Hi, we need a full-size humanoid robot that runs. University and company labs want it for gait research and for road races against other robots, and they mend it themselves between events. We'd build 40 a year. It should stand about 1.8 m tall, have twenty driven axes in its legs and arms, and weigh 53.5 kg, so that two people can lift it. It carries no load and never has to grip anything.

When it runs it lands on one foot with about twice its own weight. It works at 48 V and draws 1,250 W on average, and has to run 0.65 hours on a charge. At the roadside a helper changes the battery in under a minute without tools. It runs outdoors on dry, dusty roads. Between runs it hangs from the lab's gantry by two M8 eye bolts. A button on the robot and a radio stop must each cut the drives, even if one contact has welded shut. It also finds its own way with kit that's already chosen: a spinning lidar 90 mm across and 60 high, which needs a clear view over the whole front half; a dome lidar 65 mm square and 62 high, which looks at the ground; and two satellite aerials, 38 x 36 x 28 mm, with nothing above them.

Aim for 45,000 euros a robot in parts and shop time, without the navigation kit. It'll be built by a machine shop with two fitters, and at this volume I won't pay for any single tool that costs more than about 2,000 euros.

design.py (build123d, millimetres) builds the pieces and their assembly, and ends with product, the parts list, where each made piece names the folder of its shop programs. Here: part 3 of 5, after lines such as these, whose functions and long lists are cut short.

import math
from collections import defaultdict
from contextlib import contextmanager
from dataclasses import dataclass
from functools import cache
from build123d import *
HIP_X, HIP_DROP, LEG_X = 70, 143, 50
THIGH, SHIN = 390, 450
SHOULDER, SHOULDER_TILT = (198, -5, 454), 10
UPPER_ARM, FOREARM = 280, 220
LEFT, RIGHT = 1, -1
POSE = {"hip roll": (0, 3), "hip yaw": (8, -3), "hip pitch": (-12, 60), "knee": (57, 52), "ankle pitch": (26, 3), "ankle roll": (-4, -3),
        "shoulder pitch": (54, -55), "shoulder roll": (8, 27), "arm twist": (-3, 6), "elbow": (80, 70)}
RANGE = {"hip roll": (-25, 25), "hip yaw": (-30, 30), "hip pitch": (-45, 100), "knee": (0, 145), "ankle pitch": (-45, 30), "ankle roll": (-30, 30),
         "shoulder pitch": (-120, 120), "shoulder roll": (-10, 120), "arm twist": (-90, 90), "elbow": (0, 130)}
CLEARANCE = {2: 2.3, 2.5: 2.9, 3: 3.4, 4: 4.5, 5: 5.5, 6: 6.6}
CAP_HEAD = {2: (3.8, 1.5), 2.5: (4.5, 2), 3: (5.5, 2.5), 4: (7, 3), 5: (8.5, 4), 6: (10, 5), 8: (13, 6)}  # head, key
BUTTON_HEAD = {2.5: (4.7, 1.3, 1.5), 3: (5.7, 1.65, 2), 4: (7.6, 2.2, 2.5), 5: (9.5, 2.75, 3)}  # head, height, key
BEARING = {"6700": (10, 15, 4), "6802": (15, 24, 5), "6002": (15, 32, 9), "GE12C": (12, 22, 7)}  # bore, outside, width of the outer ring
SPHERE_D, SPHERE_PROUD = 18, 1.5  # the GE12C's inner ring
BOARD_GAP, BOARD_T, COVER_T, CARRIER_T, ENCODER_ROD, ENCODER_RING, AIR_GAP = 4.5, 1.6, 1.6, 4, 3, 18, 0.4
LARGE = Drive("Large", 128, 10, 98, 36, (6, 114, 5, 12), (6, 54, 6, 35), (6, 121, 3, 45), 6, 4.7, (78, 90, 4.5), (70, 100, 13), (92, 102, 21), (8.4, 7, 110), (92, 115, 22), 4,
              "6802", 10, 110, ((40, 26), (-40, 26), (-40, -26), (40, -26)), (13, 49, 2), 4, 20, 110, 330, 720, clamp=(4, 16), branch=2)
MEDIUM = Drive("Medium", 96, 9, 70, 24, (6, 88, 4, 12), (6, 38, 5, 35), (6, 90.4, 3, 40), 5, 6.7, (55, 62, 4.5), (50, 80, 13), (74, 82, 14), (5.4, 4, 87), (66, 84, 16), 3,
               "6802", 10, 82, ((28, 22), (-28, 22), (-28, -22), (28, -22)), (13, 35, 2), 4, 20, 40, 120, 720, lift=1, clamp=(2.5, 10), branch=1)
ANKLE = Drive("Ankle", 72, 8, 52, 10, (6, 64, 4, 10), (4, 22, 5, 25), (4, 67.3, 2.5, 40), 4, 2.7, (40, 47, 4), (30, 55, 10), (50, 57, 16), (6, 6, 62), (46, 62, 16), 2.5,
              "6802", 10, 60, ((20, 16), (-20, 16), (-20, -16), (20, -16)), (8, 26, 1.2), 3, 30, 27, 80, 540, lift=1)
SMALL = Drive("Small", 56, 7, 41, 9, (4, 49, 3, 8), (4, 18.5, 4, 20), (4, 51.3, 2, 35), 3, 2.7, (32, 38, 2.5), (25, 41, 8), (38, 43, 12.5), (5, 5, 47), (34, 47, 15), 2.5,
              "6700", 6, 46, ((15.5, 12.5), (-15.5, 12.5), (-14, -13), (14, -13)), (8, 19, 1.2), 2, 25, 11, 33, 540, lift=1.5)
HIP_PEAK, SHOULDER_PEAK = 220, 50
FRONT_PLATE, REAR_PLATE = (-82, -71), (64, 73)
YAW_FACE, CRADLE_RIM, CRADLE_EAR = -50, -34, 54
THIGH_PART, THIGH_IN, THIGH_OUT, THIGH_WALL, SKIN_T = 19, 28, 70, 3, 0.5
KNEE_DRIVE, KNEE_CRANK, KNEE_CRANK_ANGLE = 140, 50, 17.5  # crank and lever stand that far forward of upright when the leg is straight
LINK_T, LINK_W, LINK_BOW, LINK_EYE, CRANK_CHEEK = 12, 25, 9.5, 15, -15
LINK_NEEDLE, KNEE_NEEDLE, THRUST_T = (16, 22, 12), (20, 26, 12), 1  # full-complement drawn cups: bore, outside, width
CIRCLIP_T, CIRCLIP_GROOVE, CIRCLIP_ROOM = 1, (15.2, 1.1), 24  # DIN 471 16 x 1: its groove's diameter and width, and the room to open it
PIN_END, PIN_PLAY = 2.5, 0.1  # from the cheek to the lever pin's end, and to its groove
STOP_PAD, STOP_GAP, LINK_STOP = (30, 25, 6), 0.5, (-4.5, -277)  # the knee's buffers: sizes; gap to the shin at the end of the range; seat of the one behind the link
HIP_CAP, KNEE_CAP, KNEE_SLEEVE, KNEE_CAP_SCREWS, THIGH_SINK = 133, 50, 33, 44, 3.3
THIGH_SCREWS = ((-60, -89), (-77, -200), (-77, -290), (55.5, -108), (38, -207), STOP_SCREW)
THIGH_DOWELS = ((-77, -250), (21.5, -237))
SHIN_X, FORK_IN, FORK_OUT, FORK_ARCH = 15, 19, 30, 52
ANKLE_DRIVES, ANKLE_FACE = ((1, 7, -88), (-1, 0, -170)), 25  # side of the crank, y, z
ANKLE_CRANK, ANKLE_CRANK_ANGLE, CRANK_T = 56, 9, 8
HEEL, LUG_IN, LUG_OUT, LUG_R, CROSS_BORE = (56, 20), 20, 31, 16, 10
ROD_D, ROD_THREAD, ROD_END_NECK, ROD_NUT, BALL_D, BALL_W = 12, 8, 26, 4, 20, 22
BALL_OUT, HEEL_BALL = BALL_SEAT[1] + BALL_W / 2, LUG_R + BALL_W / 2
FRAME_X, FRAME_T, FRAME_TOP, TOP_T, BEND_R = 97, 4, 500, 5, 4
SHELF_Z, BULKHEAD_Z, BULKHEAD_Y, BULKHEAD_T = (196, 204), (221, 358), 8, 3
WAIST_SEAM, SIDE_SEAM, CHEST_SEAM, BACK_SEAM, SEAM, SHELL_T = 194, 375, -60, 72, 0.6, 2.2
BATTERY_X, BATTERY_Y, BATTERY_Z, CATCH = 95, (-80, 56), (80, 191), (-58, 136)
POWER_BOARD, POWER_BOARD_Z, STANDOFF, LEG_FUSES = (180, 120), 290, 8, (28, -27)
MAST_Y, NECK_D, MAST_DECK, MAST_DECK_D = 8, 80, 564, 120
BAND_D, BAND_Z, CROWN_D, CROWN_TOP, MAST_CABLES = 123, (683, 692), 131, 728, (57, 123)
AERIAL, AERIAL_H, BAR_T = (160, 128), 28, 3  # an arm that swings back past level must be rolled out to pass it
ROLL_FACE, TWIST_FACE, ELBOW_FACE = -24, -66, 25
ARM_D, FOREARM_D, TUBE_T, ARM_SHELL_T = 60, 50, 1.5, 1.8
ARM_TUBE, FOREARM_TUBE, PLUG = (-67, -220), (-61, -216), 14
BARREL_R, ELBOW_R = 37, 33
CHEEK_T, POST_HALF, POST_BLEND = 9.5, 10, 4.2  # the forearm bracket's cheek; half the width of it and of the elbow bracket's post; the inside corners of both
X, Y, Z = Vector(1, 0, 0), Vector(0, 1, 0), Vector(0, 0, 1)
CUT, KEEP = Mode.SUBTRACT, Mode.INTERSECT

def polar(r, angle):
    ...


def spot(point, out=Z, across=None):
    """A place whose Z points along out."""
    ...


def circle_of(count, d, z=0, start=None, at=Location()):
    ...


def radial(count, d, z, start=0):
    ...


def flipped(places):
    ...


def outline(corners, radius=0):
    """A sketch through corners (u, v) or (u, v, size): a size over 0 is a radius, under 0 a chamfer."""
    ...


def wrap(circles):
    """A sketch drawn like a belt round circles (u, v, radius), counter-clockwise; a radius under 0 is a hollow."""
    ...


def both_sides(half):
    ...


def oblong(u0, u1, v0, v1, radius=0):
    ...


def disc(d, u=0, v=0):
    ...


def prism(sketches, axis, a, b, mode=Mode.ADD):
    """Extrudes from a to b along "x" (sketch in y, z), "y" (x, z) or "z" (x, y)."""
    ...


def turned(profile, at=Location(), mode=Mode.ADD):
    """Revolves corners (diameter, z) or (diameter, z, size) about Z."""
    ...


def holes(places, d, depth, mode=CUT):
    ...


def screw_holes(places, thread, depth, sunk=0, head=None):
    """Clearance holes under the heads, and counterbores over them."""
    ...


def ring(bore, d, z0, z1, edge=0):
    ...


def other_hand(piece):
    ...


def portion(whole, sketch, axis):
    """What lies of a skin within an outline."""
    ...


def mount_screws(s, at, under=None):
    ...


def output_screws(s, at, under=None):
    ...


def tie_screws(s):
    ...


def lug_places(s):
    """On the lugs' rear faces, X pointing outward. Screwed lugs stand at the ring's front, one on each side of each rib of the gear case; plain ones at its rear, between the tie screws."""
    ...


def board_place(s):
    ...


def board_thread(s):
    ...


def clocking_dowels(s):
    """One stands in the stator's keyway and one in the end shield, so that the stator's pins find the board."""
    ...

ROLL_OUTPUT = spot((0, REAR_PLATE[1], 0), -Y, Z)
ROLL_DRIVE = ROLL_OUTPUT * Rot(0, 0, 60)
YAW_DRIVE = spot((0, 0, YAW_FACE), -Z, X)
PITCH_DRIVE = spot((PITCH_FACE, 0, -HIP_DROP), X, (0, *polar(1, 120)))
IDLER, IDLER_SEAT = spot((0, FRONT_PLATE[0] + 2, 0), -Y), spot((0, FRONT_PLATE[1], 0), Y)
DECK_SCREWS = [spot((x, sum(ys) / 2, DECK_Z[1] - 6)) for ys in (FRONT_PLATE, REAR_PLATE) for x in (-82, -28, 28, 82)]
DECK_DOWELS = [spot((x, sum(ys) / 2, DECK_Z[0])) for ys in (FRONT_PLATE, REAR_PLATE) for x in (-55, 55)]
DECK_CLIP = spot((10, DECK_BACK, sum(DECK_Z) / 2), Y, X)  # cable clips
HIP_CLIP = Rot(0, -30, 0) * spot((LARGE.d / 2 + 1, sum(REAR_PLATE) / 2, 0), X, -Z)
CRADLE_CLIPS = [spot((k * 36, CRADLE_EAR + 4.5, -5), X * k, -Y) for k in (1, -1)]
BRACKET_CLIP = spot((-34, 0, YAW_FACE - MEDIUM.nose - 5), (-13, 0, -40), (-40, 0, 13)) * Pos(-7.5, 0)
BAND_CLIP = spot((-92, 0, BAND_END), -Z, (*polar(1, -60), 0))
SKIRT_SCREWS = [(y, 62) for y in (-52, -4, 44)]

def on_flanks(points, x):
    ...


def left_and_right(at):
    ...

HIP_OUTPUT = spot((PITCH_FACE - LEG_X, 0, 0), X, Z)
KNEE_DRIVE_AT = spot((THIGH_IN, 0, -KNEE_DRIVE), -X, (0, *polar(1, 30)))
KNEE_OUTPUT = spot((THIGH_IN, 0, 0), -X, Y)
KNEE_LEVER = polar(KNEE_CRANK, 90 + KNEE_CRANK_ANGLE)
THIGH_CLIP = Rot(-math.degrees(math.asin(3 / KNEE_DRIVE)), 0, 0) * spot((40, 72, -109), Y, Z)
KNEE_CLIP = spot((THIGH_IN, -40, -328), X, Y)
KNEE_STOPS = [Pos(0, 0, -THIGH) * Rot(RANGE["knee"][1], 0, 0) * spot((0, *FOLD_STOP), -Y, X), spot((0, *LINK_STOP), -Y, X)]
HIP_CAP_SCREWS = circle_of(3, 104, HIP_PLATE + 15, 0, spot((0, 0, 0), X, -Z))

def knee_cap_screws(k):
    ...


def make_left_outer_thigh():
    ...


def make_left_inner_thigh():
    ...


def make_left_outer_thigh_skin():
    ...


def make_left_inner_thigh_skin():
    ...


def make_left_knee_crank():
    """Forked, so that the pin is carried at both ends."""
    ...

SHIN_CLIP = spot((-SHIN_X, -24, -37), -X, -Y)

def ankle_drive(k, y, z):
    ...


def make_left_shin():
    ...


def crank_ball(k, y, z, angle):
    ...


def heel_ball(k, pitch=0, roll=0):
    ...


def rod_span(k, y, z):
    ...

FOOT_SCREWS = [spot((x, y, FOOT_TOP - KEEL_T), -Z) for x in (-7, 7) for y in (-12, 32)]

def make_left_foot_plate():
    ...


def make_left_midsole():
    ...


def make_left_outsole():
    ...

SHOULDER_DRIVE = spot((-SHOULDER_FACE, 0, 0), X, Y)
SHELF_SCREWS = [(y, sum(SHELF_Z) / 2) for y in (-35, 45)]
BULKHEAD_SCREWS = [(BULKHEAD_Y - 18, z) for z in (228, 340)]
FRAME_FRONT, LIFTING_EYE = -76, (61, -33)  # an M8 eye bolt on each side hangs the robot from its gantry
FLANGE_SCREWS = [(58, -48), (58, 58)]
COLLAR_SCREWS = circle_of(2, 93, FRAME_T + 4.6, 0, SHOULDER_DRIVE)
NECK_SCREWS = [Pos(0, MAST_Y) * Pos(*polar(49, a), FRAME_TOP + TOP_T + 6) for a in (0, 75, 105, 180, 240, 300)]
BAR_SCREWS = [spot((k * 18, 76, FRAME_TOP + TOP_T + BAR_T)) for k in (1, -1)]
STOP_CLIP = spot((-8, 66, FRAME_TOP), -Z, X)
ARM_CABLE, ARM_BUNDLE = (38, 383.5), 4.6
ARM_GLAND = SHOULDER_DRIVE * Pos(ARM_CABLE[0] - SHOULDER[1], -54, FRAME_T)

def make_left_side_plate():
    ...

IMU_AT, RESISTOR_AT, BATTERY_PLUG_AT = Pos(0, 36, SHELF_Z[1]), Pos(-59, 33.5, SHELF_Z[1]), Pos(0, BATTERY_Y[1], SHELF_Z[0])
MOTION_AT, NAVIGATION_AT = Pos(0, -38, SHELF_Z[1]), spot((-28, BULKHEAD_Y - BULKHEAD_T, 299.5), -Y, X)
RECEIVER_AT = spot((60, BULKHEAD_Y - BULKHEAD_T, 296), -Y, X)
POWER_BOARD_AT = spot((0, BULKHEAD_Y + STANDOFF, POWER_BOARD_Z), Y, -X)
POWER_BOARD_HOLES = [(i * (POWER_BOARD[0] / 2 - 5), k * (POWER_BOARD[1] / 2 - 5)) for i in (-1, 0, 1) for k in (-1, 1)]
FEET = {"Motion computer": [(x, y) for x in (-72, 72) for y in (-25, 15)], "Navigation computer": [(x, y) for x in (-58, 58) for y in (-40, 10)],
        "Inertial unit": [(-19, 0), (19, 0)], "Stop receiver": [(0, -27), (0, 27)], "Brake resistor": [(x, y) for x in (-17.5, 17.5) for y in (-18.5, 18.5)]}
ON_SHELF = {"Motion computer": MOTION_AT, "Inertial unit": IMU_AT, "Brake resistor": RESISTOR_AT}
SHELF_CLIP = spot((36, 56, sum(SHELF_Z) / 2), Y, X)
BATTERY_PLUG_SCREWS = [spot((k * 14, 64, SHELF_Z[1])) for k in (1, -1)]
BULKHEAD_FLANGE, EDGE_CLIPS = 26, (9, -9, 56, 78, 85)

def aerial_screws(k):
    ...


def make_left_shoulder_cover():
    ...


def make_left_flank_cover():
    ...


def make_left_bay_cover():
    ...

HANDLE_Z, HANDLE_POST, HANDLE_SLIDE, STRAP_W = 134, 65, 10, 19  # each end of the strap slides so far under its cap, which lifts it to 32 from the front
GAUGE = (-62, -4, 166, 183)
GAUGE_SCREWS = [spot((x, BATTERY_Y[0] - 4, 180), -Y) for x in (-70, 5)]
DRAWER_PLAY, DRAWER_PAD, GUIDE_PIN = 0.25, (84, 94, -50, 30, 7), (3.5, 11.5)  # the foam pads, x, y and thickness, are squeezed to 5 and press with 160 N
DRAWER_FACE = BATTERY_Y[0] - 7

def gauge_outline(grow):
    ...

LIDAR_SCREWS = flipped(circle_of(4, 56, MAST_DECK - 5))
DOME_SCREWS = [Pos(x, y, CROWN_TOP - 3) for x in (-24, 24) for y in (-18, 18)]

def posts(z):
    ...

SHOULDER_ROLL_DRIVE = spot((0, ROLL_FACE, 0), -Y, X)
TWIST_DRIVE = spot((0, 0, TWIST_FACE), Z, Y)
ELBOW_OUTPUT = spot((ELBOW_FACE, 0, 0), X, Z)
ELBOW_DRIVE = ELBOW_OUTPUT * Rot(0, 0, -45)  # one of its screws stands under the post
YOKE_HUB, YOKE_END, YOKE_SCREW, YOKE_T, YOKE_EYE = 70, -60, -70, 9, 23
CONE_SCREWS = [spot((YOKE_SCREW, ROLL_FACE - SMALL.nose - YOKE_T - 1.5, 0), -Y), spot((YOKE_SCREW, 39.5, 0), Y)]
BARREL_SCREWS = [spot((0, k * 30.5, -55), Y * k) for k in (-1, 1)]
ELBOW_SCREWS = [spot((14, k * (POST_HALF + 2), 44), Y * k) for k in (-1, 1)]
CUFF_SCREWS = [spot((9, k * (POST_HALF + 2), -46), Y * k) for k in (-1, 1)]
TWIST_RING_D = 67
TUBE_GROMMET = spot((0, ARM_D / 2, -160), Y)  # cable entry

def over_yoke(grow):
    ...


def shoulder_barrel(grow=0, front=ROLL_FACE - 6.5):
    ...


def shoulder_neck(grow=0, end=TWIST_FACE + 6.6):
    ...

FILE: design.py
@cache
def cone_skin():
    with BuildPart() as p:
        along_x, along_y, cheek = spot((0, 0, 0), X, Z), spot((0, 0, 0), Y, X), ROLL_FACE - SMALL.nose
        prism(over_yoke(2.3) & oblong(-79, 0, -40, 40), "y", cheek - YOKE_T - 2, -24)  # the ridge that runs from the disc to the collar
        fillet([e for e in p.faces().sort_by(Axis.Y)[0].edges() if e.length > 60], 4)
        turned([(0, -79), (84, -79, 2), (85, -62, 60), (72, -15), (0, -15)], along_x)
        turned([(0, cheek - YOKE_T - 3), (2 * BARREL_R - 2, cheek - YOKE_T - 3, 2), (2 * BARREL_R, cheek - 0.2), (0, cheek - 0.2)], along_y)
        with BuildPart(mode=CUT):
            turned([(0, -80), (80, -80), (81, -62, 60), (68, -14), (0, -14)], along_x)
            prism(disc(2 * BARREL_R - 6), "y", cheek - YOKE_T - 1, cheek)
            prism(over_yoke(0.5), "y", cheek - YOKE_T - 0.3, -24)
            holes([q * Pos(0, 0, 8) for q in CONE_SCREWS], 9, 9.5)
        add([shoulder_barrel(0.8, cheek - 0.3), Rot(0, SHOULDER_TILT - RANGE["shoulder roll"][0], 0) * shoulder_neck(1.2, -80) & Pos(0, 50 + cheek, 0) * Box(300, 100, 300, mode=Mode.PRIVATE)], mode=CUT)
        screw_holes(CONE_SCREWS, 3, 3, 6, 6.2)
    return p.part


@cache
def make_left_front_shoulder_shell():
    return portion(cone_skin(), oblong(-100, 80, -80, -SEAM / 4), "z")


@cache
def make_left_rear_shoulder_shell():
    return portion(cone_skin(), oblong(-100, 80, SEAM / 4, 80), "z")


def oval(z, x0, x1, half, full=2.0):
    """A section across Z: an ellipse, or fuller."""
    power = lambda v: math.copysign(abs(v) ** (2 / full), v)
    points = [Vector((x0 + x1) / 2 + (x1 - x0) / 2 * power(c), half * power(s), z) for c, s in (polar(1, 191.25 + 22.5 * k) for k in range(16))]
    return Face(Wire([Edge.make_spline(points, periodic=True, parameters=list(range(17)))]))


def crook(angle, way, grow):
    """The flat in the crook of the elbow, which lets it fold."""
    y, z = polar(120, 90 + angle)
    return outline([(-grow, 0), (y - grow, way * z), (-90, way * z), (-90, 0)])


def elbow_body(grow):
    with BuildPart() as p:
        top = UPPER_ARM + ARM_TUBE[1] - 6.2
        loft([oval(z, x0 - grow, x1 + grow, half + grow, full) for z, x0, x1, half, full in ((10, -46, 35, 29, 2.8), (34, -39, 35, 29, 2.5), (top - grow, -30, 30, 29.5, 2))])
        prism(crook(26, 1, grow), "x", -60, 60, CUT)
        turned([(0, -52 - grow), (2 * (ELBOW_R + grow), -52 - grow, 10 + grow), (2 * (ELBOW_R + grow), 36), (0, 36)], spot((0, 0, 0), X, -Z))
    return p.part


@cache
def elbow_skin():
    with BuildPart() as p:
        add(elbow_body(0))
        with BuildPart(mode=CUT):
            add(elbow_body(-ARM_SHELL_T))
            holes([q * Pos(0, 0, 20) for q in ELBOW_SCREWS], 9, 22)
        prism(disc(2 * ELBOW_R + 2), "x", ELBOW_FACE + 6.3, 60, CUT)
        screw_holes(ELBOW_SCREWS, 3, 3, 25, 6.2)
        holes(circle_of(8, 28, 0, at=spot((-52, 0, 0), -X, Z)), 3.5, 3)
        prism(oblong(-POST_HALF, POST_HALF, 38, 60, 2), "x", 20, 40, CUT)  # the bracket's post shows in this notch
    return p.part


def cuff_body(grow):
    with BuildPart() as p:
        loft([oval(z, x0 - grow, x1 + grow, half + grow, full) for z, x0, x1, half, full in
              ((FOREARM_TUBE[0] + 0.2, -25.5, 25.5, 25.5, 2), (-50, -27, 37.5, 27, 2.6), (-37, -28.5, 43.9, 28.5, 3.4), (-20, -31, 44.2, 30, 4), (-2, -32, 43, 31, 4))])
        prism(crook(20, -1, grow + 1.5), "x", -60, 60, CUT)
        turned([(0, 20), (2 * (ELBOW_R + grow), 20), (2 * (ELBOW_R + grow), 45 + grow, 5 + grow), (0, 45 + grow)], spot((0, 0, 0), X, Z))
    return p.part


@cache
def cuff_skin():
    with BuildPart() as p:
        add(cuff_body(0))
        with BuildPart(mode=CUT):
            add(cuff_body(-ARM_SHELL_T))
            holes([q * Pos(0, 0, 20) for q in CUFF_SCREWS], 9, 22)
        prism(disc(2 * ELBOW_R + 1.6), "x", -60, ELBOW_FACE + SMALL.nose + 0.2, CUT)
        prism(outline([(-60, -12), (0, 0), (60, -12), (60, 60), (-60, 60)]) - disc(2 * ELBOW_R + 0.2), "x", -60, 60, CUT)
        screw_holes(CUFF_SCREWS, 3, 3, 25, 6.2)
    return p.part


@cache
def make_left_front_elbow_shell():
    return portion(elbow_skin(), oblong(-80, 80, -80, -SEAM / 4), "z")


@cache
def make_left_rear_elbow_shell():
    return portion(elbow_skin(), oblong(-80, 80, SEAM / 4, 80), "z")


@cache
def make_left_front_cuff():
    return portion(cuff_skin(), oblong(-80, 80, -80, -SEAM / 4), "z")


@cache
def make_left_rear_cuff():
    return portion(cuff_skin(), oblong(-80, 80, SEAM / 4, 80), "z")


PALM_ROWS = ((-8, -22.5, 22.5, 22.5, 2), (-28, -27, 23, 27, 2.2), (-50, -27, 24, 33, 2.6), (-70, -9, 25, 36, 3), (-84, 3, 24, 33.5, 3))  # z, x0, x1, half width, fullness
HAND_STEP, HAND_WALL = 1.2, 4.5
FINGERS = ((-24.7, 1), (-8.1, 1.06), (8.4, 1), (24.6, 0.84))  # y, length
FINGER_CURL = ((12, 0, 7.9), (15.5, -22, 7.9), (13, -44, 7.8), (1, -63, 7.5), (-17, -77, 6.8))  # x, z from the knuckle, radius
THUMB = ((-6, -9, -28, 13), (-21, -16, -50, 13), (-33, -19, -74, 10.5), (-37, -19, -94, 9.3), (-34, -18, -110, 7.5))


def palm(rows, inset, mode=Mode.ADD):
    loft([oval(z, x0 + inset, x1 - inset, half - inset, full) for z, x0, x1, half, full in rows], mode=mode)


def digit(stations):
    """A finger through stations (x, y, z, radius), with a round tip and a crease at each joint."""
    points = [Vector(s[:3]) for s in stations]
    ways = [(points[min(k + 1, len(points) - 1)] - points[max(k - 1, 0)]).normalized() for k in range(len(points))]
    with BuildPart() as p:
        loft([spot(at, way, way.cross(Y)) * disc(2 * s[3]) for at, way, s in zip(points, ways, stations)])
        fillet(p.faces().filter_by(GeomType.PLANE).sort_by_distance(points[-1])[0].edges(), stations[-1][3] * 0.8)
        for at, way, s in list(zip(points, ways, stations))[2:-1]:
            turned([(2 * s[3] - 1.6, 0), (2 * s[3] + 0.6, -1.1), (2 * s[3] + 0.6, 1.1)], spot(at, way, way.cross(Y)) * Rot(0, 0, 40), CUT)
    return p.part


@cache
def make_left_hand():
    with BuildPart() as p:
        palm(PALM_ROWS, 0)
        prism(outline([(-50, -55), (40, -80), (40, -100), (-50, -100)]), "y", -50, 50, CUT)  # the back of the hand ends in a step over the knuckles
        palm(PALM_ROWS, HAND_STEP)
        turned([(0, PLUG), (FOREARM_D - 2 * TUBE_T - 0.4, PLUG, -1), (FOREARM_D - 2 * TUBE_T - 0.4, 0), (54, 0, 1.5), (54, -10, 3), (0, -10)])
        for y, length in FINGERS:
            add(digit([(x, y, -64 + z * length, r) for x, z, r in FINGER_CURL]))
        add(digit(THUMB))
        palm(PALM_ROWS[:-1], HAND_WALL, CUT)
        holes([Pos(0, 0, PLUG)], 33, PLUG + 10)
        holes(radial(6, FOREARM_D, 8), 1.7, 9)
    return p.part


# The right side's own pieces

def make_right_outer_thigh():
    return other_hand(make_left_outer_thigh())


def make_right_shin():
    return other_hand(make_left_shin())


def make_right_knee_crank():
    return other_hand(make_left_knee_crank())


def make_right_foot_plate():
    return other_hand(make_left_foot_plate())


def make_right_midsole():
    return other_hand(make_left_midsole())


def make_right_outsole():
    return other_hand(make_left_outsole())


def make_right_inner_thigh():
    return other_hand(make_left_inner_thigh())


def make_right_inner_thigh_skin():
    return other_hand(make_left_inner_thigh_skin())


def make_right_outer_thigh_skin():
    return other_hand(make_left_outer_thigh_skin())


def make_right_side_plate():
    return other_hand(make_left_side_plate())


def make_right_shoulder_cover():
    return other_hand(make_left_shoulder_cover())


def make_right_front_elbow_shell():
    return other_hand(make_left_front_elbow_shell())


def make_right_rear_elbow_shell():
    return other_hand(make_left_rear_elbow_shell())


def make_right_front_cuff():
    return other_hand(make_left_front_cuff())


def make_right_rear_cuff():
    return other_hand(make_left_rear_cuff())


def make_right_hand():
    return other_hand(make_left_hand())


def make_right_front_shoulder_shell():
    return other_hand(make_left_front_shoulder_shell())


def make_right_rear_shoulder_shell():
    return other_hand(make_left_rear_shoulder_shell())


def make_right_bay_cover():
    return other_hand(make_left_bay_cover())


def make_right_flank_cover():
    return other_hand(make_left_flank_cover())


# Bought parts

def hex_socket(key, top, depth):
    prism(outline([polar(key / math.sqrt(3), 60 * k) for k in range(6)]), "z", top - depth, top, CUT)


@cache
def cap_screw(d, length):
    with BuildPart() as p:
        head, key = CAP_HEAD[d]
        turned([(0, d), (head, d, -0.1 * d), (head, 0), (d, 0), (d, -length), (0, -length)])
        hex_socket(key, d, 0.55 * d)
    return p.part


@cache
def button_screw(d, length):
    with BuildPart() as p:
        head, high, key = BUTTON_HEAD[d]
        turned([(0, high), (1.4 * key, high), (0.85 * head, 0.6 * high), (head, 0), (d, 0), (d, -length), (0, -length)])
        hex_socket(key, high, 0.7 * high)
    return p.part


@cache
def countersunk_screw(d, length):
    with BuildPart() as p:
        turned([(0, 0), (2.24 * d, 0), (d, -0.62 * d), (d, -length), (0, -length)])
        hex_socket(BUTTON_HEAD[d][2], 0, 0.45 * d)
    return p.part


@cache
def tapping_screw():
    with BuildPart() as p:
        turned([(0, 1.6), (4, 1.6, -0.6), (4, 0), (2.2, 0), (2.2, -6.5), (0, -6.5)])
    return p.part


@cache
def grommet(bore, hole, z0, z1, bead=3):
    """Its groove takes a wall from z0 to z1."""
    with BuildPart() as p:
        turned([(bore, z0 - 0.7), (hole + bead, z0 - 0.7), (hole + bead, z0), (hole, z0), (hole, z1), (hole + 3, z1), (hole + 3, z1 + 0.9), (bore, z1 + 0.9, 0.8)])
    return p.part


@cache
def bearing_ring(name, outer):
    bore, d, w = BEARING[name]
    split = round(bore + 0.32 * (d - bore), 1)
    return ring(split + 0.5, d, 0, w, 0.3) if outer else ring(bore, split, 0, w)


@cache
def plain_bearing_ring(outer):
    bore, d, w = BEARING["GE12C"]
    with BuildPart() as p:
        add(ring(bore, d, 0, w, 0.3) if outer else ring(bore, d, -SPHERE_PROUD, w + SPHERE_PROUD))
        with Locations((0, 0, w / 2)):
            Sphere(SPHERE_D / 2 + 0.03 * outer, mode=CUT if outer else KEEP)
    return p.part


def needle_cup(bore, d, w):
    return ring(bore + 0.03, d, 0, w, 0.3)


def circlip():
    with BuildPart() as p:
        prism([disc(18.6, 0, -0.5), oblong(-4.5, 4.5, 5, 11, 1.5)], "z", 0, CIRCLIP_T)
        prism([disc(CIRCLIP_GROOVE[0]), oblong(-0.7, 0.7, 0, 12), disc(1.7, -2.6, 9), disc(1.7, 2.6, 9)], "z", 0, CIRCLIP_T, CUT)
    return p.part


def lifting_nut():
    with BuildPart() as p:
        turned([(8, 5.5), (12.7, 5.5, -0.4), (12.7, 0), (10.58, 0), (10.58, -1.4), (8, -1.4)])
    return p.part


def battery_pad():
    x0, x1, y0, y1, t = DRAWER_PAD
    return block((x0 - x1) / 2, (x1 - x0) / 2, y0, y1, "z", -t, 0)


@cache
def rod_end_housing():
    with BuildPart() as p:
        prism(disc(26), "x", -3.5, 3.5)
        turned([(0, 8), (6.8, 8), (6.8, 15), (ROD_THREAD, 15), (ROD_THREAD, ROD_END_NECK + 14), (0, ROD_END_NECK + 14)])
        Sphere(BALL_D / 2 + 0.03, rotation=(0, 90, 0), mode=CUT)
    return p.part


@cache
def rod_end_ball():
    with BuildPart() as p:
        Sphere(BALL_D / 2)
        Cylinder(5, BALL_W)
        Cylinder(ROD_THREAD / 2 + 0.02, BALL_W, mode=CUT)
    return p.part


@cache
def thin_nut():
    with BuildPart() as p:
        prism(outline([polar(7.5, 60 * k) for k in range(6)]) - disc(ROD_THREAD), "z", 0, ROD_NUT)
    return p.part


CLIP_BORE, CLIP_OFFSET = {"Trunk clip": 7.2, "Branch clip": 5.6, "Signal clip": 3}, 8


def cable_clip(bore):
    with BuildPart() as p:
        prism([disc(bore + 2, CLIP_OFFSET, bore / 2 + 1), oblong(-4, CLIP_OFFSET, 0, 2)], "y", -4, 4)
        prism(disc(bore, CLIP_OFFSET, bore / 2 + 1), "y", -4, 4, CUT)
        holes([Pos(0, 0, 2)], CLEARANCE[3], 2)
    return p.part


def edge_clip():
    with BuildPart() as p:
        prism(outline(both_sides([(2.5, -5.5), (2.5, 0), (5, 0), (5, 4)])), "x", -2.5, 2.5)
        prism([oblong(-BULKHEAD_T / 2, BULKHEAD_T / 2, -6, 0), oblong(-3, 3, 1, 2.8)], "x", -3, 3, CUT)
    return p.part


def cable_gland():
    with BuildPart() as p:
        turned([(ARM_BUNDLE, 18), (11, 18, 2.5), (11, 0), (8, 0), (8, -6), (ARM_BUNDLE, -6)])
    return p.part


# Sockets of the cased units: mouth, way out, row of pins, width, height
SOCKETS = {"Motion computer": {"trunk": ((50, 8, 42), Z, Y, 28, 10), "network": ((50, -22, 42), Z, Y, 9, 6)},
           "Navigation computer": {"supply": ((54.5, 32, 14), X, Y, 10, 10), "spinning": ((54.5, 10, 26), X, Y, 13, 10), "dome": ((54.5, -8, 26), X, Y, 13, 10), "network": ((54.5, -28, 44), X, Y, 9, 6),
                                   "left aerial": ((54.5, 36, 43), X, Y, 6, 6), "right aerial": ((54.5, 22, 43), X, Y, 6, 6)}}


def unit_box(name, w, h, high, fins=0):
    """A cased unit on a mounting plate 2 thick."""
    with BuildPart() as p:
        x, y = (max(max(abs(f[i]) for f in FEET[name]) + 4.5, size / 2) for i, size in enumerate((w, h)))
        prism(oblong(-x, x, -y, y, 3), "z", 0, 2)
        prism(oblong(-w / 2, w / 2, -h / 2, h / 2, 3), "z", 2, high)
        if fins:
            prism([oblong(-w / 2 + 5 + 5 * k, -w / 2 + 7.5 + 5 * k, -h, h) for k in range(fins)], "z", high - 10, high, CUT)
        for mouth, out, row, long, wide in SOCKETS.get(name, {}).values():
            extrude(spot(mouth, out, row) * oblong(-long / 2, long / 2, -wide / 2, wide / 2, 1), amount=-2)
        holes([Pos(u, v, 2) for u, v in FEET[name]], CLEARANCE[3], 2)
    return p.part


def make_power_board():
    with BuildPart() as p:
        w, h = POWER_BOARD
        prism(oblong(-w / 2, w / 2, -h / 2, h / 2), "z", 0, BOARD_T)
        holes([Pos(x, y, BOARD_T) for x, y in POWER_BOARD_HOLES], 3.2, BOARD_T)
        holes(left_and_right(Pos(*LEG_FUSES, BOARD_T)), 2.4, BOARD_T)  # the fuse holders' pegs
    return p.part


def cell_pack():
    with BuildPart() as p:
        prism(oblong(-82.7, 82.7, BATTERY_Z[0] + 6.5, BATTERY_Z[1] - 2.9, 4), "y", BATTERY_Y[0] + 0.2, BATTERY_Y[1] - 3)
        prism(oblong(-15, 15, 161, 179, 2), "y", BATTERY_Y[1] - 3, BATTERY_Y[1])
        prism([disc(4.5, k * 5.5, 170) for k in (1, -1)], "y", BATTERY_Y[1] - 11, BATTERY_Y[1], CUT)
        prism([disc(GUIDE_PIN[0] + 0.1, k * GUIDE_PIN[1], 170) for k in (1, -1)], "y", BATTERY_Y[1] - 17, BATTERY_Y[1], CUT)
        holes([q * Pos(0, 0, -4.2) for q in GAUGE_SCREWS], 3, 6)
    return p.part


def battery_gauge():
    with BuildPart() as p:
        prism(gauge_outline(-0.3), "y", DRAWER_FACE + 0.5, BATTERY_Y[0])
        prism(gauge_outline(2), "y", BATTERY_Y[0] - 1.5, BATTERY_Y[0] + 0.2)
        x, z = GAUGE[0] + 16, sum(GAUGE[2:]) / 2  # its button and four lamps
        prism([disc(11, x, z) - disc(9, x, z), *(oblong(u, u + 3.5, z - 3, z + 3) for u in range(x + 11, x + 31, 5))], "y", DRAWER_FACE, DRAWER_FACE + 1.5, CUT)
    return p.part


def battery_handle():
    """A strap on a spring-steel core, which draws it flat again when it is let go."""
    with BuildPart() as p:
        y, end, r = DRAWER_FACE, HANDLE_POST + HANDLE_SLIDE, 3.5
        prism(outline(both_sides([(36, y - 13, 60), (60, y - 8.5, 20), (end + 7, y - 8.5), (end + 7, y - 5), (60, y - 5, 20), (36, y - 9, 60)])), "z", HANDLE_Z - STRAP_W / 2, HANDLE_Z + STRAP_W / 2)
        fillet([e for f in p.faces().filter_by(Axis.Z) for e in f.edges() if abs(e.center().X) < end + 6], 1.2)
        prism([wrap([(k * HANDLE_POST, HANDLE_Z, r), (k * end, HANDLE_Z, r)]) for k in (1, -1)], "y", y - 13, y, CUT)
    return p.part


def handle_cap():
    with BuildPart() as p:
        end, half = HANDLE_SLIDE + 9.5, STRAP_W / 2 + 2
        prism(outline([(-7, -half), (end, -half, 4), (end, half, 4), (-7, half)]), "z", -13, 0)
        fillet([e for e in p.faces().sort_by(Axis.Z)[0].edges() if e.center().X > -6], 2.5)
        prism(oblong(-8, end - 2.2, 1.8 - half, half - 1.8), "z", -10, -5, CUT)
        prism(disc(7), "z", -10, -5)
        holes([Location()], 4, 8)
    return p.part


def battery_plug():
    with BuildPart() as p:
        prism(oblong(-19, 19, 0, 16, 2), "z", -36, 0)
        prism([disc(4.5, k * 5.5, 170 - SHELF_Z[0]) for k in (1, -1)], "y", -10, 0)
        for k in (1, -1):
            turned([(0, 0), (GUIDE_PIN[0], 0), (GUIDE_PIN[0], 13), (0.8, 16), (0, 16)], spot((k * GUIDE_PIN[1], 0, 170 - SHELF_Z[0]), -Y))
        holes([Pos(k * 14, 8, 0) for k in (1, -1)], 3, 10)
    return p.part


def block(u0, u1, v0, v1, axis, a, b, radius=1.5):
    with BuildPart() as p:
        prism(oblong(u0, u1, v0, v1, radius), axis, a, b)
    return p.part


@cache
def index_plunger():
    with BuildPart() as p:
        turned([(0, 19), (13, 19, 2), (13, 13, 1), (6, 12), (6, 8), (11, 8), (11, 0), (8, 0), (8, -5), (5, -5), (5, -11.5, -1), (0, -11.5)])
    return p.part


@cache
def fan():
    with BuildPart() as p:
        prism(oblong(-30, 30, -30, 30, 4) - disc(57), "z", 0, 15)
        prism([disc(24)] + [Rot(0, 0, 360 / 7 * k) * outline([(10, -4), (28.8, -1), (27.8, 8), (10, 3)]) for k in range(7)], "z", 5, 8)
        prism(disc(24), "z", 1, 14)
        holes([Pos(x, y, 15) for x in (-25, 25) for y in (-25, 25)], CLEARANCE[3], 15)
    return p.part


def stop_button():
    with BuildPart() as p:
        turned([(0, 20), (29, 20, 4), (29, 11), (18, 9), (18, 2), (22, 2), (22, 0), (16, 0), (16, -10), (15, -10), (15, -22), (0, -22)])
    return p.part


def spinning_lidar(cap):
    with BuildPart() as p:
        if cap:
            prism(outline([polar(r, 7.5 * k + a) for k in range(48) for r, a in ((41, 0), (45, 0.5), (45, 4.5), (41, 5))]), "z", 33, 58)
            prism(disc(90), "z", 58, 60)
        else:
            turned([(0, 0), (80, 0), (80, 4), (73, 5), (73, 33), (0, 33)])
            holes(flipped(circle_of(4, 56)), 3, 7)
    return p.part


def dome_lidar():
    with BuildPart() as p:
        prism(oblong(-32.5, 32.5, -32.5, 32.5, 6), "z", 0, 38)
        turned([(0, 38), (45, 38), (45, 62, 22), (0, 62)])
        holes([spot((q.position.X, q.position.Y, 0), -Z) for q in DOME_SCREWS], 3, 7)
    return p.part


def light_strip():
    with BuildPart() as p:
        revolve(Rot(0, 0, 168) * Plane.XZ.location * oblong(BAND_D / 2 - 4.5, BAND_D / 2 - 2.55, BAND_Z[0] + 1, BAND_Z[1]), Axis.Z, 204)
    return p.part


@cache
def satellite_aerial():
    with BuildPart() as p:
        prism(oblong(-19, 19, -18, 18, 4), "z", 0, AERIAL_H)
        holes(flipped([Pos(0, y) for y in (-10, 10)]), 3, 7)
    return p.part


# Assembly: every copy with its place, body, joins and step

PLACES, BODIES, JOINS, ORDER = defaultdict(list), defaultdict(list), [], [[]]
JOINTS, LOOPS, COUPLES, DRIVES, TOOLS, HARNESSES = [], [], [], [], [], []
SIDE = {LEFT: "left", RIGHT: "right"}

class Link:
    """Points and ways are given for the left side; the right one mirrors them."""

    def __init__(self, body, frame, side=LEFT):
        self.body, self.frame, self.side = body, frame, side

    def sided(self, v):
        v = Vector(v)
        return Vector(self.side * v.X, v.Y, v.Z)

    def point(self, p):
        return [round(c, 3) for c in (self.frame * Pos(self.sided(p))).position]

    def points(self, *several):
        return [self.point(p) for p in several]

    def way(self, v):
        return [round(c, 6) for c in (self.frame * Pos(self.sided(v))).position - self.frame.position]

    def place(self, at):
        plane = Plane(at)
        return self.frame * spot(*map(self.sided, (plane.origin, plane.z_dir, plane.x_dir)))

    def within(self, at):
        return Link(self.body, self.place(at))

    def moved(self, offset, axis=X, angle=0, body=None):
        turn = Location((0, 0, 0), tuple(self.sided(axis) * self.side), angle)
        return Link(body or self.body, self.frame * Pos(self.sided(offset)) * turn, self.side)

    def hinge(self, name, body, offset, axis, angle=None):
        side = SIDE[self.side]
        joint = {"name": f"{side} {name}", "type": "hinge", "on": self.body, "moves": f"{side} {body}", "at": self.point(offset), "axis": self.way(axis * self.side)}
        if angle is None:
            angle = POSE[name][self.side == RIGHT]
            joint["range"] = [end - angle for end in RANGE[name]]
        JOINTS.append(joint)
        return self.moved(offset, axis, angle, joint["moves"])

    def copy(self, piece, at=None):
        piece = piece.replace("Left", SIDE[self.side].title())
        PLACES[piece].append(self.frame if at is None else self.place(at))
        BODIES[self.body].append(f"{piece}-{len(PLACES[piece])}")
        return BODIES[self.body][-1]

    def step(self, names, way=None, travel=60, *then):
        move = {} if way is None else {"path": [self.way(v) for v in (way * travel, *then)]} if then else {"from": self.way(way), "travel": travel}
        ORDER[-1].append({"put": names, **move})

    def put(self, piece, at=None, way=None, travel=60, *then, **joins):
        name = self.copy(piece, at)
        self.step([name], way, travel, *then)
        JOINS.extend([name, other, kind] for kind, other in joins.items())
        return name

    def fasten(self, piece, places, travel=50, **joins):
        """Screws, pins and inserts, each along its own axis."""
        alike = defaultdict(list)
        for at in places:
            alike[tuple(round(c, 6) for c in Plane(at).z_dir)].append(self.copy(piece, at))
        for way, names in alike.items():
            self.step(names, Vector(way), travel)
            JOINS.extend([name, other, kind] for name in names for kind, other in joins.items())
        return [name for names in alike.values() for name in names]

    def clip(self, piece, at, screw="Button screw M3x8"):
        """A cable clip with its screw; gives the hold."""
        name = self.put(piece, at, Plane(at).z_dir, 15)
        self.fasten(screw, [at * Pos(0, 0, 2)], 20)
        return {"by": name, "at": self.point((at * Pos(CLIP_OFFSET, 0, CLIP_BORE[piece] / 2 + 1)).position), "along": self.way(Plane(at).y_dir)}

    def bearing(self, size, at, housing, turning):
        """A bearing, set in retaining compound with its outer face at the place; gives its inner ring."""
        at = at * Pos(0, 0, -BEARING[size][2])
        rings = [self.copy(f"Bearing {size} outer ring", at), Link(turning, self.frame, self.side).copy(f"Bearing {size} inner ring", at)]
        self.step(rings, Plane(at).z_dir, 40)
        JOINS.append([rings[0], housing, "glue"])
        return rings[1]


@contextmanager
def bench(name):
    """What is put within is built aside, as a group."""
    ORDER.append([])
    yield "@" + name
    steps = ORDER.pop()
    ORDER[-1].append({"group": name, "steps": steps})


def fit_drive(s, joint, case, case_at, link, link_at, serves=None, sense=1):
    """Builds one drive on the bench: its case belongs to one body, its output to another."""
    joint = f"{SIDE[case.side]} {joint}"
    fixed, output, n = case.within(case_at), link.within(link_at), s.name
    rotor = Link(f"{joint} rotor", fixed.frame)
    with bench(f"{joint} drive") as group:
        front = fixed.put(f"{n} gear case")
        outer, inner = fixed.copy(f"{n} roller bearing outer ring"), output.copy(f"{n} roller bearing inner ring")
        fixed.step([outer, inner], -Z)
        annulus, carrier = fixed.copy(f"{n} ring gear"), output.copy(f"{n} planet carrier")
        fixed.step([annulus, carrier], -Z, 70)
        if s.clamp:
            fixed.fasten("Cap screw M{}x{}".format(*s.clamp), lug_places(s), 40)
        fixed.put(f"{n} shaft seal", None, Z, 30, press=front)
        flange = output.put(f"{n} output flange", None, Z, 40, press=carrier)
        with bench(f"{joint} motor") as motor:
            back = fixed.put(f"{n} motor case")
            first = fixed.bearing(s.bearing, spot((0, 0, s.z_wall - 0.8 - s.ball[2]), -Z), back, rotor.body)
            fixed.fasten("Dowel 2x6", clocking_dowels(s), 15, press=back)
            winding = fixed.put(f"{n} motor stator", None, -Z, 40, glue=back)
            with bench(f"{joint} rotor") as spindle:
                shaft = rotor.put(f"{n} rotor shaft")
                magnets = rotor.put(f"{n} motor rotor", None, -Z, 40, glue=shaft)
            fixed.step([spindle], -Z)
            with bench(f"{joint} shield") as closure:
                shield = fixed.put(f"{n} end shield")
                second = fixed.bearing(s.bearing, Pos(0, 0, s.z_back + 1 + s.ball[2]), shield, rotor.body)
            fixed.step([closure], -Z, 30)
            rotor.put("Rotor encoder magnet", Pos(0, 0, s.z_back - 2.5), -Z, 20, glue=shaft)  # its poles cancel on the axis, where the output's sensor lies
            sun = rotor.put(f"{n} sun pinion", None, Z, 20, press=shaft)
        fixed.step([motor], -Z, 30)
        with bench(f"{joint} encoder") as feeler:
            rod = output.put(f"{n} encoder rod")
            output.put("Encoder sleeve", Pos(0, 0, s.z_back - 2.5), -Z, 20, press=rod)
            output.put("Output encoder magnet", Pos(0, 0, s.z_back - 2.5), -Z, 20, glue=rod)
        output.step([feeler], -Z, 100)
        JOINS.append([rod, flange, "glue"])
        fixed.put(f"{n} thermal pad", board_place(s), -Z, 20, glue=shield)
        board = fixed.put(f"{n} driver board", board_place(s), -Z, 20, solder=winding)
        fixed.fasten(f"Cap screw M{board_thread(s)}x6", [board_place(s) * Pos(x, y, BOARD_T) for x, y in s.board_holes], 20)
        if s is ANKLE:
            for turn in (0, 180):
                fixed.put("Ankle gasket", Rot(0, 0, turn), -Z, 20, glue=board)
        elif not s.compact:
            for socket in ("inlet", "outlet"):
                fixed.put(f"{n} {socket} gasket", None, -Z, 20, glue=board)
        cover = fixed.put(f"{n} rear cover", None, -Z, 30)
        fixed.fasten("Cap screw M{2}x{3}".format(*s.tie), tie_screws(s), 60)
    JOINS.extend([a, b, "press"] for a, b in ((outer, front), (annulus, front), (inner, carrier), (inner, flange), (first, shaft), (second, shaft)))
    axis = next(j["axis"] for j in JOINTS if j["name"] == joint)
    JOINTS.append({"name": rotor.body, "type": "hinge", "on": fixed.body, "moves": rotor.body, "at": fixed.point((0, 0, s.z_stator)), "axis": axis})
    COUPLES.append({"follows": rotor.body, "drive": joint, "ratio": sense * s.ratio, "between": [sun, carrier], "unit": True})
    DRIVES.append({"joint": joint, "by": [winding, magnets], "rated": s.rated, "peak": s.peak, "speed": s.speed, "brake": False, **(serves or {})})
    fixed.group, fixed.board, fixed.cover, fixed.case, fixed.motor, fixed.size = group, board, cover, front, back, s
    return fixed


def screw_case(s, link, at, under=None):
    link.fasten("Cap screw M{2}x{3}".format(*s.mount), mount_screws(s, at, under), 25)


def screw_output(s, link, at):
    return link.fasten("Cap screw M{2}x{3}".format(*s.output), output_screws(s, at), s.output[3] + 15)


def fit_pelvis(body):
    rear, hips = body.put("Pelvis rear plate"), {}
    for side in SIDE:
        pelvis = Link(body.body, body.frame, side).moved((HIP_X, 0, 0))
        cradle = pelvis.hinge("hip roll", "cradle", (0, 0, 0), -Y)
        hip = cradle.hinge("hip yaw", "hip", (0, 0, 0), Z)
        roll = fit_drive(LARGE, "hip roll", pelvis, ROLL_DRIVE, cradle, ROLL_OUTPUT, {"peak": HIP_PEAK})
        pelvis.step([roll.group], Y, 30)
        screw_case(LARGE, pelvis, ROLL_DRIVE)
        with bench(cradle.body) as group:
            cradle.piece = cradle.put("Hip cradle")
            cradle.inner_clip = cradle.clip("Trunk clip", CRADLE_CLIPS[1])
        cradle.step([group], -Y, 30)
        cradle.fasten("Cap screw M6x40", output_screws(LARGE, ROLL_OUTPUT, REAR_PLATE[1] - LARGE.nose - CRADLE_EAR))
        yaw = fit_drive(MEDIUM, "hip yaw", cradle, YAW_DRIVE, hip, YAW_DRIVE)
        cradle.step([yaw.group], Z, 140)
        screw_case(MEDIUM, cradle, YAW_DRIVE)
        hips[side] = pelvis, cradle, hip, roll, yaw
    with bench("pelvis front") as group:
        front = body.put("Pelvis front plate")
        idlers = [pelvis.bearing("6002", IDLER_SEAT, front, cradle.body) for pelvis, cradle, *_ in hips.values()]
    body.step([group], -Y, 30)
    for idler, (pelvis, cradle, *_) in zip(idlers, hips.values()):
        JOINS.append([cradle.put("Idler pin", IDLER, -Y, 35, press=cradle.piece), idler, "glue"])
    for plate, dowels in ((front, DECK_DOWELS[:2]), (rear, DECK_DOWELS[2:])):
        body.fasten("Dowel 4x12", [at * Pos(0, 0, -7) for at in dowels], 20, press=plate)
    body.put("Pelvis deck", None, Z)
    body.fasten("Cap screw M5x16", DECK_SCREWS)
    return hips


def crank_angle(drive, pitch, roll):
    """Where an ankle crank stands when the foot is so turned."""
    low, high, heel = -85, 85, heel_ball(drive[0], pitch, roll)
    while high - low > 1e-6:
        middle = (low + high) / 2
        low, high = (middle, high) if (crank_ball(*drive, middle) - heel).length < rod_span(*drive) else (low, middle)
    return low


def fit_foot(shin, cross, foot):
    with bench(foot.body) as group:
        bracket = foot.put("Foot bracket")
        plate = foot.put("Left foot plate", None, -Z)
        foot.fasten("Countersunk screw M4x25", FOOT_SCREWS)
        foot.put("Left outsole", None, -Z - Y, glue=foot.put("Left midsole", None, -Z, glue=plate))
        spider = cross.put("Ankle cross", None, Z)
        for at in (spot((0, k * (LUG_OUT - 2), 0), Y * k) for k in (1, -1)):
            JOINS.append([foot.bearing("GE12C", at, bracket, cross.body), *cross.fasten("Ankle pin", [at * Pos(0, 0, SPHERE_PROUD)], 30, press=spider), "glue"])
    shin.step([group], -Z)
    for k in (1, -1):
        inner = shin.bearing("GE12C", spot((k * (FORK_OUT - 2), 0, -SHIN), X * k), shin.piece, cross.body)
        JOINS.append([inner, *cross.fasten("Ankle pin", [spot((k * (FORK_OUT - 2 + SPHERE_PROUD), 0, 0), X * k)], 30, press=spider), "glue"])


def fit_ankle_drive(shin, foot, drive, level, rod_piece, axes):
    (k, y, z), side, at = drive, SIDE[shin.side], ankle_drive(*drive)
    pitch, roll = (POSE[name][shin.side == RIGHT] for name in ("ankle pitch", "ankle roll"))
    angle = crank_angle(drive, pitch, roll)
    crank, crank_at = shin.hinge(f"{level} ankle crank", f"{level} ankle crank", (k * ANKLE_FACE, y, z), X, angle), spot((0, 0, 0), X * k, Y)
    arm = 0.8 * (math.hypot(*HEEL) if axes[0] == "pitch" else HEEL_BALL) / ANKLE_CRANK  # the least leverage
    # Both motors work both axes through the rods; each is listed for one axis, with the pair's torque, which pitch and roll share
    unit = fit_drive(ANKLE, f"{level} ankle crank", shin, at, crank, crank_at, {"joint": f"{side} ankle {axes[0]}", "with": f"{side} ankle {axes[1]}",
                     "rated": round(2 * ANKLE.rated * arm), "peak": round(2 * ANKLE.peak * arm), "speed": 500})
    shin.step([unit.group], X * -k)
    screw_case(ANKLE, shin, at)
    crank.put("Ankle crank", crank_at, X * k, 30)
    screw_output(ANKLE, crank, crank_at)
    top, bottom = (Vector(shin.point(p)) for p in (crank_ball(*drive, angle), heel_ball(k, pitch, roll)))
    along, span = (top - bottom).normalized(), rod_span(*drive)
    rod = Link(f"{side} {level} ankle rod", spot(bottom, along, along.cross(Vector(shin.way(X))).cross(along)))
    balls = (foot, spot((k * HEEL_BALL, *HEEL), X * k)), (crank, spot((k * (ANKLE.nose + CRANK_T + BALL_OUT), ANKLE_CRANK, 0), X * k))
    with bench(rod.body) as group:
        rod.put(rod_piece)
        for end, (link, ball_at) in zip((Location(), Pos(0, 0, span) * Rot(180, 0, 0)), balls):
            out = -Plane(end).z_dir
            with bench(f"{rod.body} end on {link.body}") as eye:
                rod.step([rod.copy("Rod end", end), link.copy("Rod end ball", ball_at)])
                rod.put("Jam nut", end * Pos(0, 0, ROD_END_NECK - ROD_NUT), -out, 25)
            rod.step([eye], out, 20)
    for link, ball_at in balls:
        link.fasten("Ball seat", [ball_at * Pos(0, 0, -BALL_OUT)], 20)
    shin.step([group], X * k)
    for link, ball_at in balls:
        link.fasten("Cap screw M8x35", [ball_at * Pos(0, 0, BALL_W / 2)])
    JOINTS.append({"name": rod.body, "type": "ball", "on": crank.body, "moves": rod.body, "at": list(top), "axis": list(along)})
    LOOPS.append({"type": "ball", "between": [rod.body, foot.body], "at": list(bottom), "axis": shin.way(X)})
    return unit


def fit_lever_pin(link, fork, at, way):
    pin = link.put("Lever pin", at, way, 45, press=fork)
    link.fasten("Circlip", [end * Pos(0, 0, PIN_PLAY) for end in (at * Pos(0, 0, 2 * SHIN_X), *flipped([at]))], 15, snap=pin)


def fit_leg(pelvis, cradle, hip, roll, yaw):
    thigh = hip.hinge("hip pitch", "thigh", (LEG_X, 0, -HIP_DROP), -X)
    shin, bend = thigh.hinge("knee", "shin", (0, 0, -THIGH), X), POSE["knee"][hip.side == RIGHT] + KNEE_CRANK_ANGLE
    crank = thigh.hinge("knee crank", "knee crank", (0, 0, -KNEE_DRIVE), X, bend)
    link = crank.hinge("knee link", "knee link", (0, 0, KNEE_CRANK), X, -bend)
    cross = shin.hinge("ankle pitch", "ankle cross", (0, 0, -SHIN), X)
    foot = cross.hinge("ankle roll", "foot", (0, 0, 0), -Y)
    LOOPS.append({"between": [link.body, shin.body], "at": shin.point((0, *KNEE_LEVER)), "axis": shin.way(X)})

    hip.piece = hip.put("Hip bracket", Location(), -Z, 30)
    screw_output(MEDIUM, hip, YAW_DRIVE)
    clips = {"bracket": hip.clip("Trunk clip", BRACKET_CLIP)}
    pitch = fit_drive(LARGE, "hip pitch", hip, PITCH_DRIVE, thigh, HIP_OUTPUT, {"peak": HIP_PEAK})
    hip.step([pitch.group], -X, 40, Z * -160)
    screw_case(LARGE, hip, PITCH_DRIVE)
    with bench(f"{SIDE[hip.side]} cable band") as group:
        band = pitch.put("Cable band", glue=pitch.motor)
        pitch.fasten("Insert M3", [BAND_CLIP], 20, press=band)
    hip.step([group], -X, 35, Z * -160)

    with bench(f"{SIDE[hip.side]} leg") as leg:
        thigh.piece = thigh.put("Left outer thigh")
        thigh.fasten("Dowel 4x12", [spot((THIGH_PART + 7, y, z), -X) for y, z in THIGH_DOWELS], 20, press=thigh.piece)
        knee = fit_drive(LARGE, "knee crank", thigh, KNEE_DRIVE_AT, crank, KNEE_OUTPUT, {"joint": f"{SIDE[hip.side]} knee"})
        thigh.step([knee.group], X, 70)
        screw_case(LARGE, thigh, KNEE_DRIVE_AT)
        with bench(shin.body) as group:
            shin.piece = shin.put("Left shin")
            shin.put("Knee shaft", spot((0, 0, 0), X), X, press=shin.piece)
            with bench(link.body) as rod:
                bar = link.put("Knee link")
                link.fasten("Needle bearing", [spot((-LINK_T / 2, 0, z), X) for z in (0, KNEE_DRIVE - THIGH)], 20, press=bar)
            link.step([rod], -Y)
            fit_lever_pin(shin, shin.piece, spot((-SHIN_X, *KNEE_LEVER), X), X)
            fork = crank.put("Left knee crank", None, Y, 70)
            fit_lever_pin(crank, fork, spot((CRANK_CHEEK, 0, KNEE_CRANK), X), -X)
            fit_foot(shin, cross, foot)
            lower = fit_ankle_drive(shin, foot, ANKLE_DRIVES[1], "lower", "Short ankle rod", ("roll", "pitch"))
            upper = fit_ankle_drive(shin, foot, ANKLE_DRIVES[0], "upper", "Long ankle rod", ("pitch", "roll"))
        thigh.step([group], -X, 100)
        screw_output(LARGE, crank, KNEE_OUTPUT)
        with bench(f"{SIDE[hip.side]} inner thigh") as group:
            inner = thigh.put("Left inner thigh")
            for at in KNEE_STOPS:
                thigh.put("Knee stop pad", at * Pos(0, 0, STOP_PAD[2] / 2) * Plane.YZ.location, Plane(at).z_dir, 20, glue=inner)
        thigh.step([group], -X, 80)
        thigh.fasten("Cap screw M4x50", [spot((THIGH_SINK - THIGH_IN, y, z), -X) for y, z in THIGH_SCREWS], 60)
        thigh.grommets = []
        for k, half, liner in ((1, "outer", "Knee strain relief"), (-1, "inner", "Knee grommet")):
            at = spot((k * THIGH_IN, 0, -THIGH), X * k, -Z)
            thigh.put("Thrust washer", spot((k * SHIN_X, 0, -THIGH), X * k), X * k, 30)
            with bench(f"{SIDE[hip.side]} {half} knee cap") as group:
                cap = thigh.put("Knee cap", at)
                thigh.put("Knee bearing", spot((k * (SHIN_X + THRUST_T + 0.4), 0, -THIGH), X * k), X * -k, 20, press=cap)
                thigh.grommets.append(thigh.put(liner, at, X * k, 20, snap=cap))
            thigh.step([group], X * k, 30)
            thigh.fasten("Button screw M2.5x6", knee_cap_screws(k), 20)
        thigh.put("Left inner thigh skin", None, -Y, 80, glue=inner)
        thigh.put("Left outer thigh skin", None, -Y + Z * 0.3, 100, glue=thigh.piece)
    thigh.step([leg], X, 20, Z * -160)
    screw_output(LARGE, thigh, HIP_OUTPUT)
    thigh.put("Hip cap", Location(), X, 40)
    thigh.fasten("Button screw M3x10", HIP_CAP_SCREWS)
    for name, holder, at in (("deck", pelvis.moved((-HIP_X, 0, 0)), DECK_CLIP), ("pelvis", pelvis, HIP_CLIP), ("outer", cradle, CRADLE_CLIPS[0]), ("band", hip, PITCH_DRIVE * BAND_CLIP),
                             ("thigh", thigh, THIGH_CLIP)):
        clips[name] = holder.clip("Trunk clip", at)
    clips.update(inner=cradle.inner_clip, knee=thigh.clip("Branch clip", KNEE_CLIP), shin=shin.clip("Branch clip", SHIN_CLIP))
    knee.put("Plug guard", None, -Z, 40, glue=knee.cover)
    return dict(clips=clips, pelvis=pelvis, cradle=cradle, hip=hip, thigh=thigh, shin=shin, roll=roll, yaw=yaw, pitch=pitch, knee=knee, upper=upper, lower=lower)


def fit_frame(body):
    shoulders = {}
    for side in SIDE:
        flank = Link(body.body, body.frame, side)
        socket = flank.moved(SHOULDER, -Y, SHOULDER_TILT)
        yoke = socket.hinge("shoulder pitch", "shoulder", (0, 0, 0), -X)
        with bench(f"{SIDE[side]} frame side") as group:
            flank.piece = flank.put("Left side plate")
            flank.put("Lifting nut", spot((*LIFTING_EYE, FRAME_TOP - FRAME_T), -Z), -Z, 10, press=flank.piece)
            pitch = fit_drive(MEDIUM, "shoulder pitch", socket, SHOULDER_DRIVE * Rot(0, 0, 180), yoke, SHOULDER_DRIVE, {"peak": SHOULDER_PEAK})
            socket.step([pitch.group], -X)
            screw_case(MEDIUM, socket, SHOULDER_DRIVE, FRAME_T)
        flank.step([group], X, 100)
        flank.fasten("Button screw M5x12", on_flanks(SKIRT_SCREWS, FRAME_X + FRAME_T)[:3])
        shoulders[side] = flank, socket, yoke, pitch
    with bench("shelf") as group:
        shelf = body.put("Shelf")
        for k in (1, -1):
            body.put("Battery pad", Pos(k * sum(DRAWER_PAD[:2]) / 2, 0, SHELF_Z[0]), -Z, 20, glue=shelf)
        body.clips = {side: Link(body.body, body.frame, side).clip("Trunk clip", SHELF_CLIP) for side in SIDE}
        body.put("Battery connector", BATTERY_PLUG_AT, -Z, 20)
        body.fasten("Cap screw M3x16", BATTERY_PLUG_SCREWS)
        for name, at in ON_SHELF.items():
            body.put(name, at, Z, 30)
            body.fasten("Cap screw M3x8", [at * Pos(x, y, 2) for x, y in FEET[name]])
    body.step([group], Y, 170)
    body.fasten("Button screw M4x12", on_flanks(SHELF_SCREWS, FRAME_X + FRAME_T))
    with bench("bulkhead") as group:
        body.fasten("Edge clip", [Pos(x, BULKHEAD_Y - BULKHEAD_T / 2, BULKHEAD_Z[1]) for x in EDGE_CLIPS], 15, clamp=body.put("Bulkhead"))
        for name, at in (("Navigation computer", NAVIGATION_AT), ("Stop receiver", RECEIVER_AT)):
            body.put(name, at, -Y, 40)
            body.fasten("Cap screw M3x6", [at * Pos(x, y, 2) for x, y in FEET[name]], 70)
        body.fasten("Board spacer", [POWER_BOARD_AT * Pos(x, y, -STANDOFF) for x, y in POWER_BOARD_HOLES], 20)
        body.put("Power board", POWER_BOARD_AT, Y, 30)
        body.fasten("Cap screw M3x12", [POWER_BOARD_AT * Pos(x, y, BOARD_T) for x, y in POWER_BOARD_HOLES])
    body.step([group], Z, 9, Y * 160)
    body.fasten("Button screw M3x8", on_flanks(BULKHEAD_SCREWS, FRAME_X + FRAME_T))
    body.put("Top plate", None, Z, 30)
    body.stop_clip = body.clip("Signal clip", STOP_CLIP, "Button screw M3x6")
    body.fasten("Countersunk screw M4x12", [Pos(k * x, y, FRAME_TOP + TOP_T) for x, y in FLANGE_SCREWS for k in (1, -1)])
    with bench("aerials") as group:
        (x, y), top = AERIAL, FRAME_TOP + TOP_T
        body.put("Aerial bar")
        for k in (1, -1):
            body.put("Satellite aerial", Pos(k * x, y, top + BAR_T - AERIAL_H), Z, 40)
            body.fasten("Button screw M3x8", aerial_screws(k))
        body.put("Stop button", Pos(0, y, top + BAR_T), Z, 40)
        body.put("Stop button nut", Pos(0, y, top - 3), -Z, 30)
    body.step([group], Z, 50)
    body.fasten("Button screw M4x8", BAR_SCREWS)
    return shoulders


def fit_mast(body):
    mast = body.moved((0, MAST_Y, 0))
    with bench("neck") as group:
        mast.put("Neck")
        mast.step([mast.copy(piece, Pos(0, 0, MAST_DECK)) for piece in ("Spinning lidar", "Spinning lidar cap")], Z, 20)
        mast.fasten("Button screw M3x10", LIDAR_SCREWS, 70)
        mast.fasten("Mast post", posts(MAST_DECK), 70)
        mast.fasten("Cap screw M4x12", flipped(posts(MAST_DECK - 5)), 70)
    mast.step([group], Z, 30)
    for at in NECK_SCREWS:
        body.put("Button screw M4x10", at, Z, 20, Vector(at.position.X, at.position.Y - MAST_Y))
    mast.put("Crown plate", None, Z, 20)
    with bench("crown") as group:
        crown = mast.put("Crown")
        mast.put("Dome lidar", spot((0, 0, CROWN_TOP - 6), -Z, X), -Z, 50)
        mast.fasten("Button screw M3x8", DOME_SCREWS)
        band = mast.put("Light band", None, -Z, 40, glue=crown)
        mast.put("Light strip", None, -Z, 40, glue=band)
    mast.step([group], Z, 40)
    mast.fasten("Cap screw M4x50", posts(CROWN_TOP - 5), 60)


def fit_shells(link, piece, screws):
    for half, way, screw in zip(("front", "rear"), (-Y, Y), screws):
        link.put(piece.format(half), None, way, 45)
        link.fasten("Button screw M3x8", [screw], 30)


def fit_arm(flank, socket, yoke, pitch):
    side = SIDE[yoke.side]
    root = yoke.moved((0, 0, 0), Y, SHOULDER_TILT).hinge("shoulder roll", "arm root", (0, 0, 0), -Y)
    arm = root.hinge("arm twist", "upper arm", (0, 0, 0), Z)
    elbow, forearm = arm.moved((0, 0, -UPPER_ARM)), arm.hinge("elbow", "forearm", (0, 0, -UPPER_ARM), -X)
    socket.gland = socket.put("Cable gland", ARM_GLAND, X, 30)
    socket.put("Shoulder collar", Location(), X, 40)
    socket.fasten("Button screw M3x8", COLLAR_SCREWS)
    yoke.put("Shoulder yoke", spot((0, 0, 0), Z * yoke.side, X), X)
    screw_output(MEDIUM, yoke, SHOULDER_DRIVE)
    with bench(f"{side} arm") as group:
        twist = fit_drive(SMALL, "arm twist", arm, TWIST_DRIVE, root, TWIST_DRIVE, sense=-1)
        arm.step([twist.group])
        arm.collar = arm.put("Twist ring", TWIST_DRIVE, Z, 30)
        screw_case(SMALL, arm, TWIST_DRIVE)
        root.piece = root.put("Shoulder bracket", None, Z, 20)
        screw_output(SMALL, root, TWIST_DRIVE)
        roll = fit_drive(SMALL, "shoulder roll", root, SHOULDER_ROLL_DRIVE, yoke, SHOULDER_ROLL_DRIVE, sense=-1)
        root.step([roll.group], Y, 70)
        screw_case(SMALL, root, SHOULDER_ROLL_DRIVE)
        tube = arm.put("Upper arm tube", None, -Z, glue=arm.collar)  # the twist drive's cables are plugged first, and drawn through it
        arm.grommet = arm.put("Arm grommet", TUBE_GROMMET, Y, 20, snap=tube)
        arm.fasten("Button screw M3x5", radial(4, TWIST_RING_D, TWIST_FACE - 5.5, 45), 20)
        with bench(f"{side} elbow") as joint:
            elbow.piece = elbow.put("Elbow bracket", Location())
            bend = fit_drive(SMALL, "elbow", elbow, ELBOW_DRIVE, forearm, ELBOW_OUTPUT)
            elbow.step([bend.group], -X, 70)
            screw_case(SMALL, elbow, ELBOW_DRIVE)
        arm.step([joint], -Z, 30)
        arm.closed = arm.fasten("Button screw M2.5x6", radial(4, ARM_D, ARM_TUBE[1] + PLUG / 2, 45), 20)[-1]
        fit_shells(elbow, "Left {} elbow shell", ELBOW_SCREWS)
        forearm.put("Forearm bracket", Location(), X, 70)
        screw_output(SMALL, forearm, ELBOW_OUTPUT)
        forearm.put("Left front cuff", None, X, 4, Y * -12, X * 90)
        forearm.put("Left rear cuff", None, Y, 45)
        forearm.fasten("Button screw M3x8", CUFF_SCREWS, 30)
        forearm.put("Forearm tube", None, -Z, 30)
        forearm.fasten("Button screw M2.5x6", radial(6, FOREARM_D, FOREARM_TUBE[0] - 8), 10)
        hand = forearm.moved((0, 0, FOREARM_TUBE[1])).put("Left hand", None, -Z, 30)
        forearm.fasten("Wrist screw", radial(6, FOREARM_D, FOREARM_TUBE[1] + 8), 20)
        root.put("Front shoulder barrel", None, -Y)
        root.fasten("Button screw M3x6", BARREL_SCREWS[:1], 20)
    yoke.step([group], Y, 6, X * 120)
    root.closed = screw_output(SMALL, yoke, SHOULDER_ROLL_DRIVE)[-1]
    root.shell = root.put("Rear shoulder barrel", None, Y)
    root.fasten("Button screw M3x6", BARREL_SCREWS[1:], 20)
    fit_shells(yoke, "Left {} shoulder shell", CONE_SCREWS)
    TOOLS.append({"on": hand, "at": forearm.point((0, 0, -FOREARM - 60)), "payload_kg": 0})
    return dict(flank=flank, socket=socket, root=root, arm=arm, elbow=elbow, pitch=pitch, roll=roll, twist=twist, bend=bend)
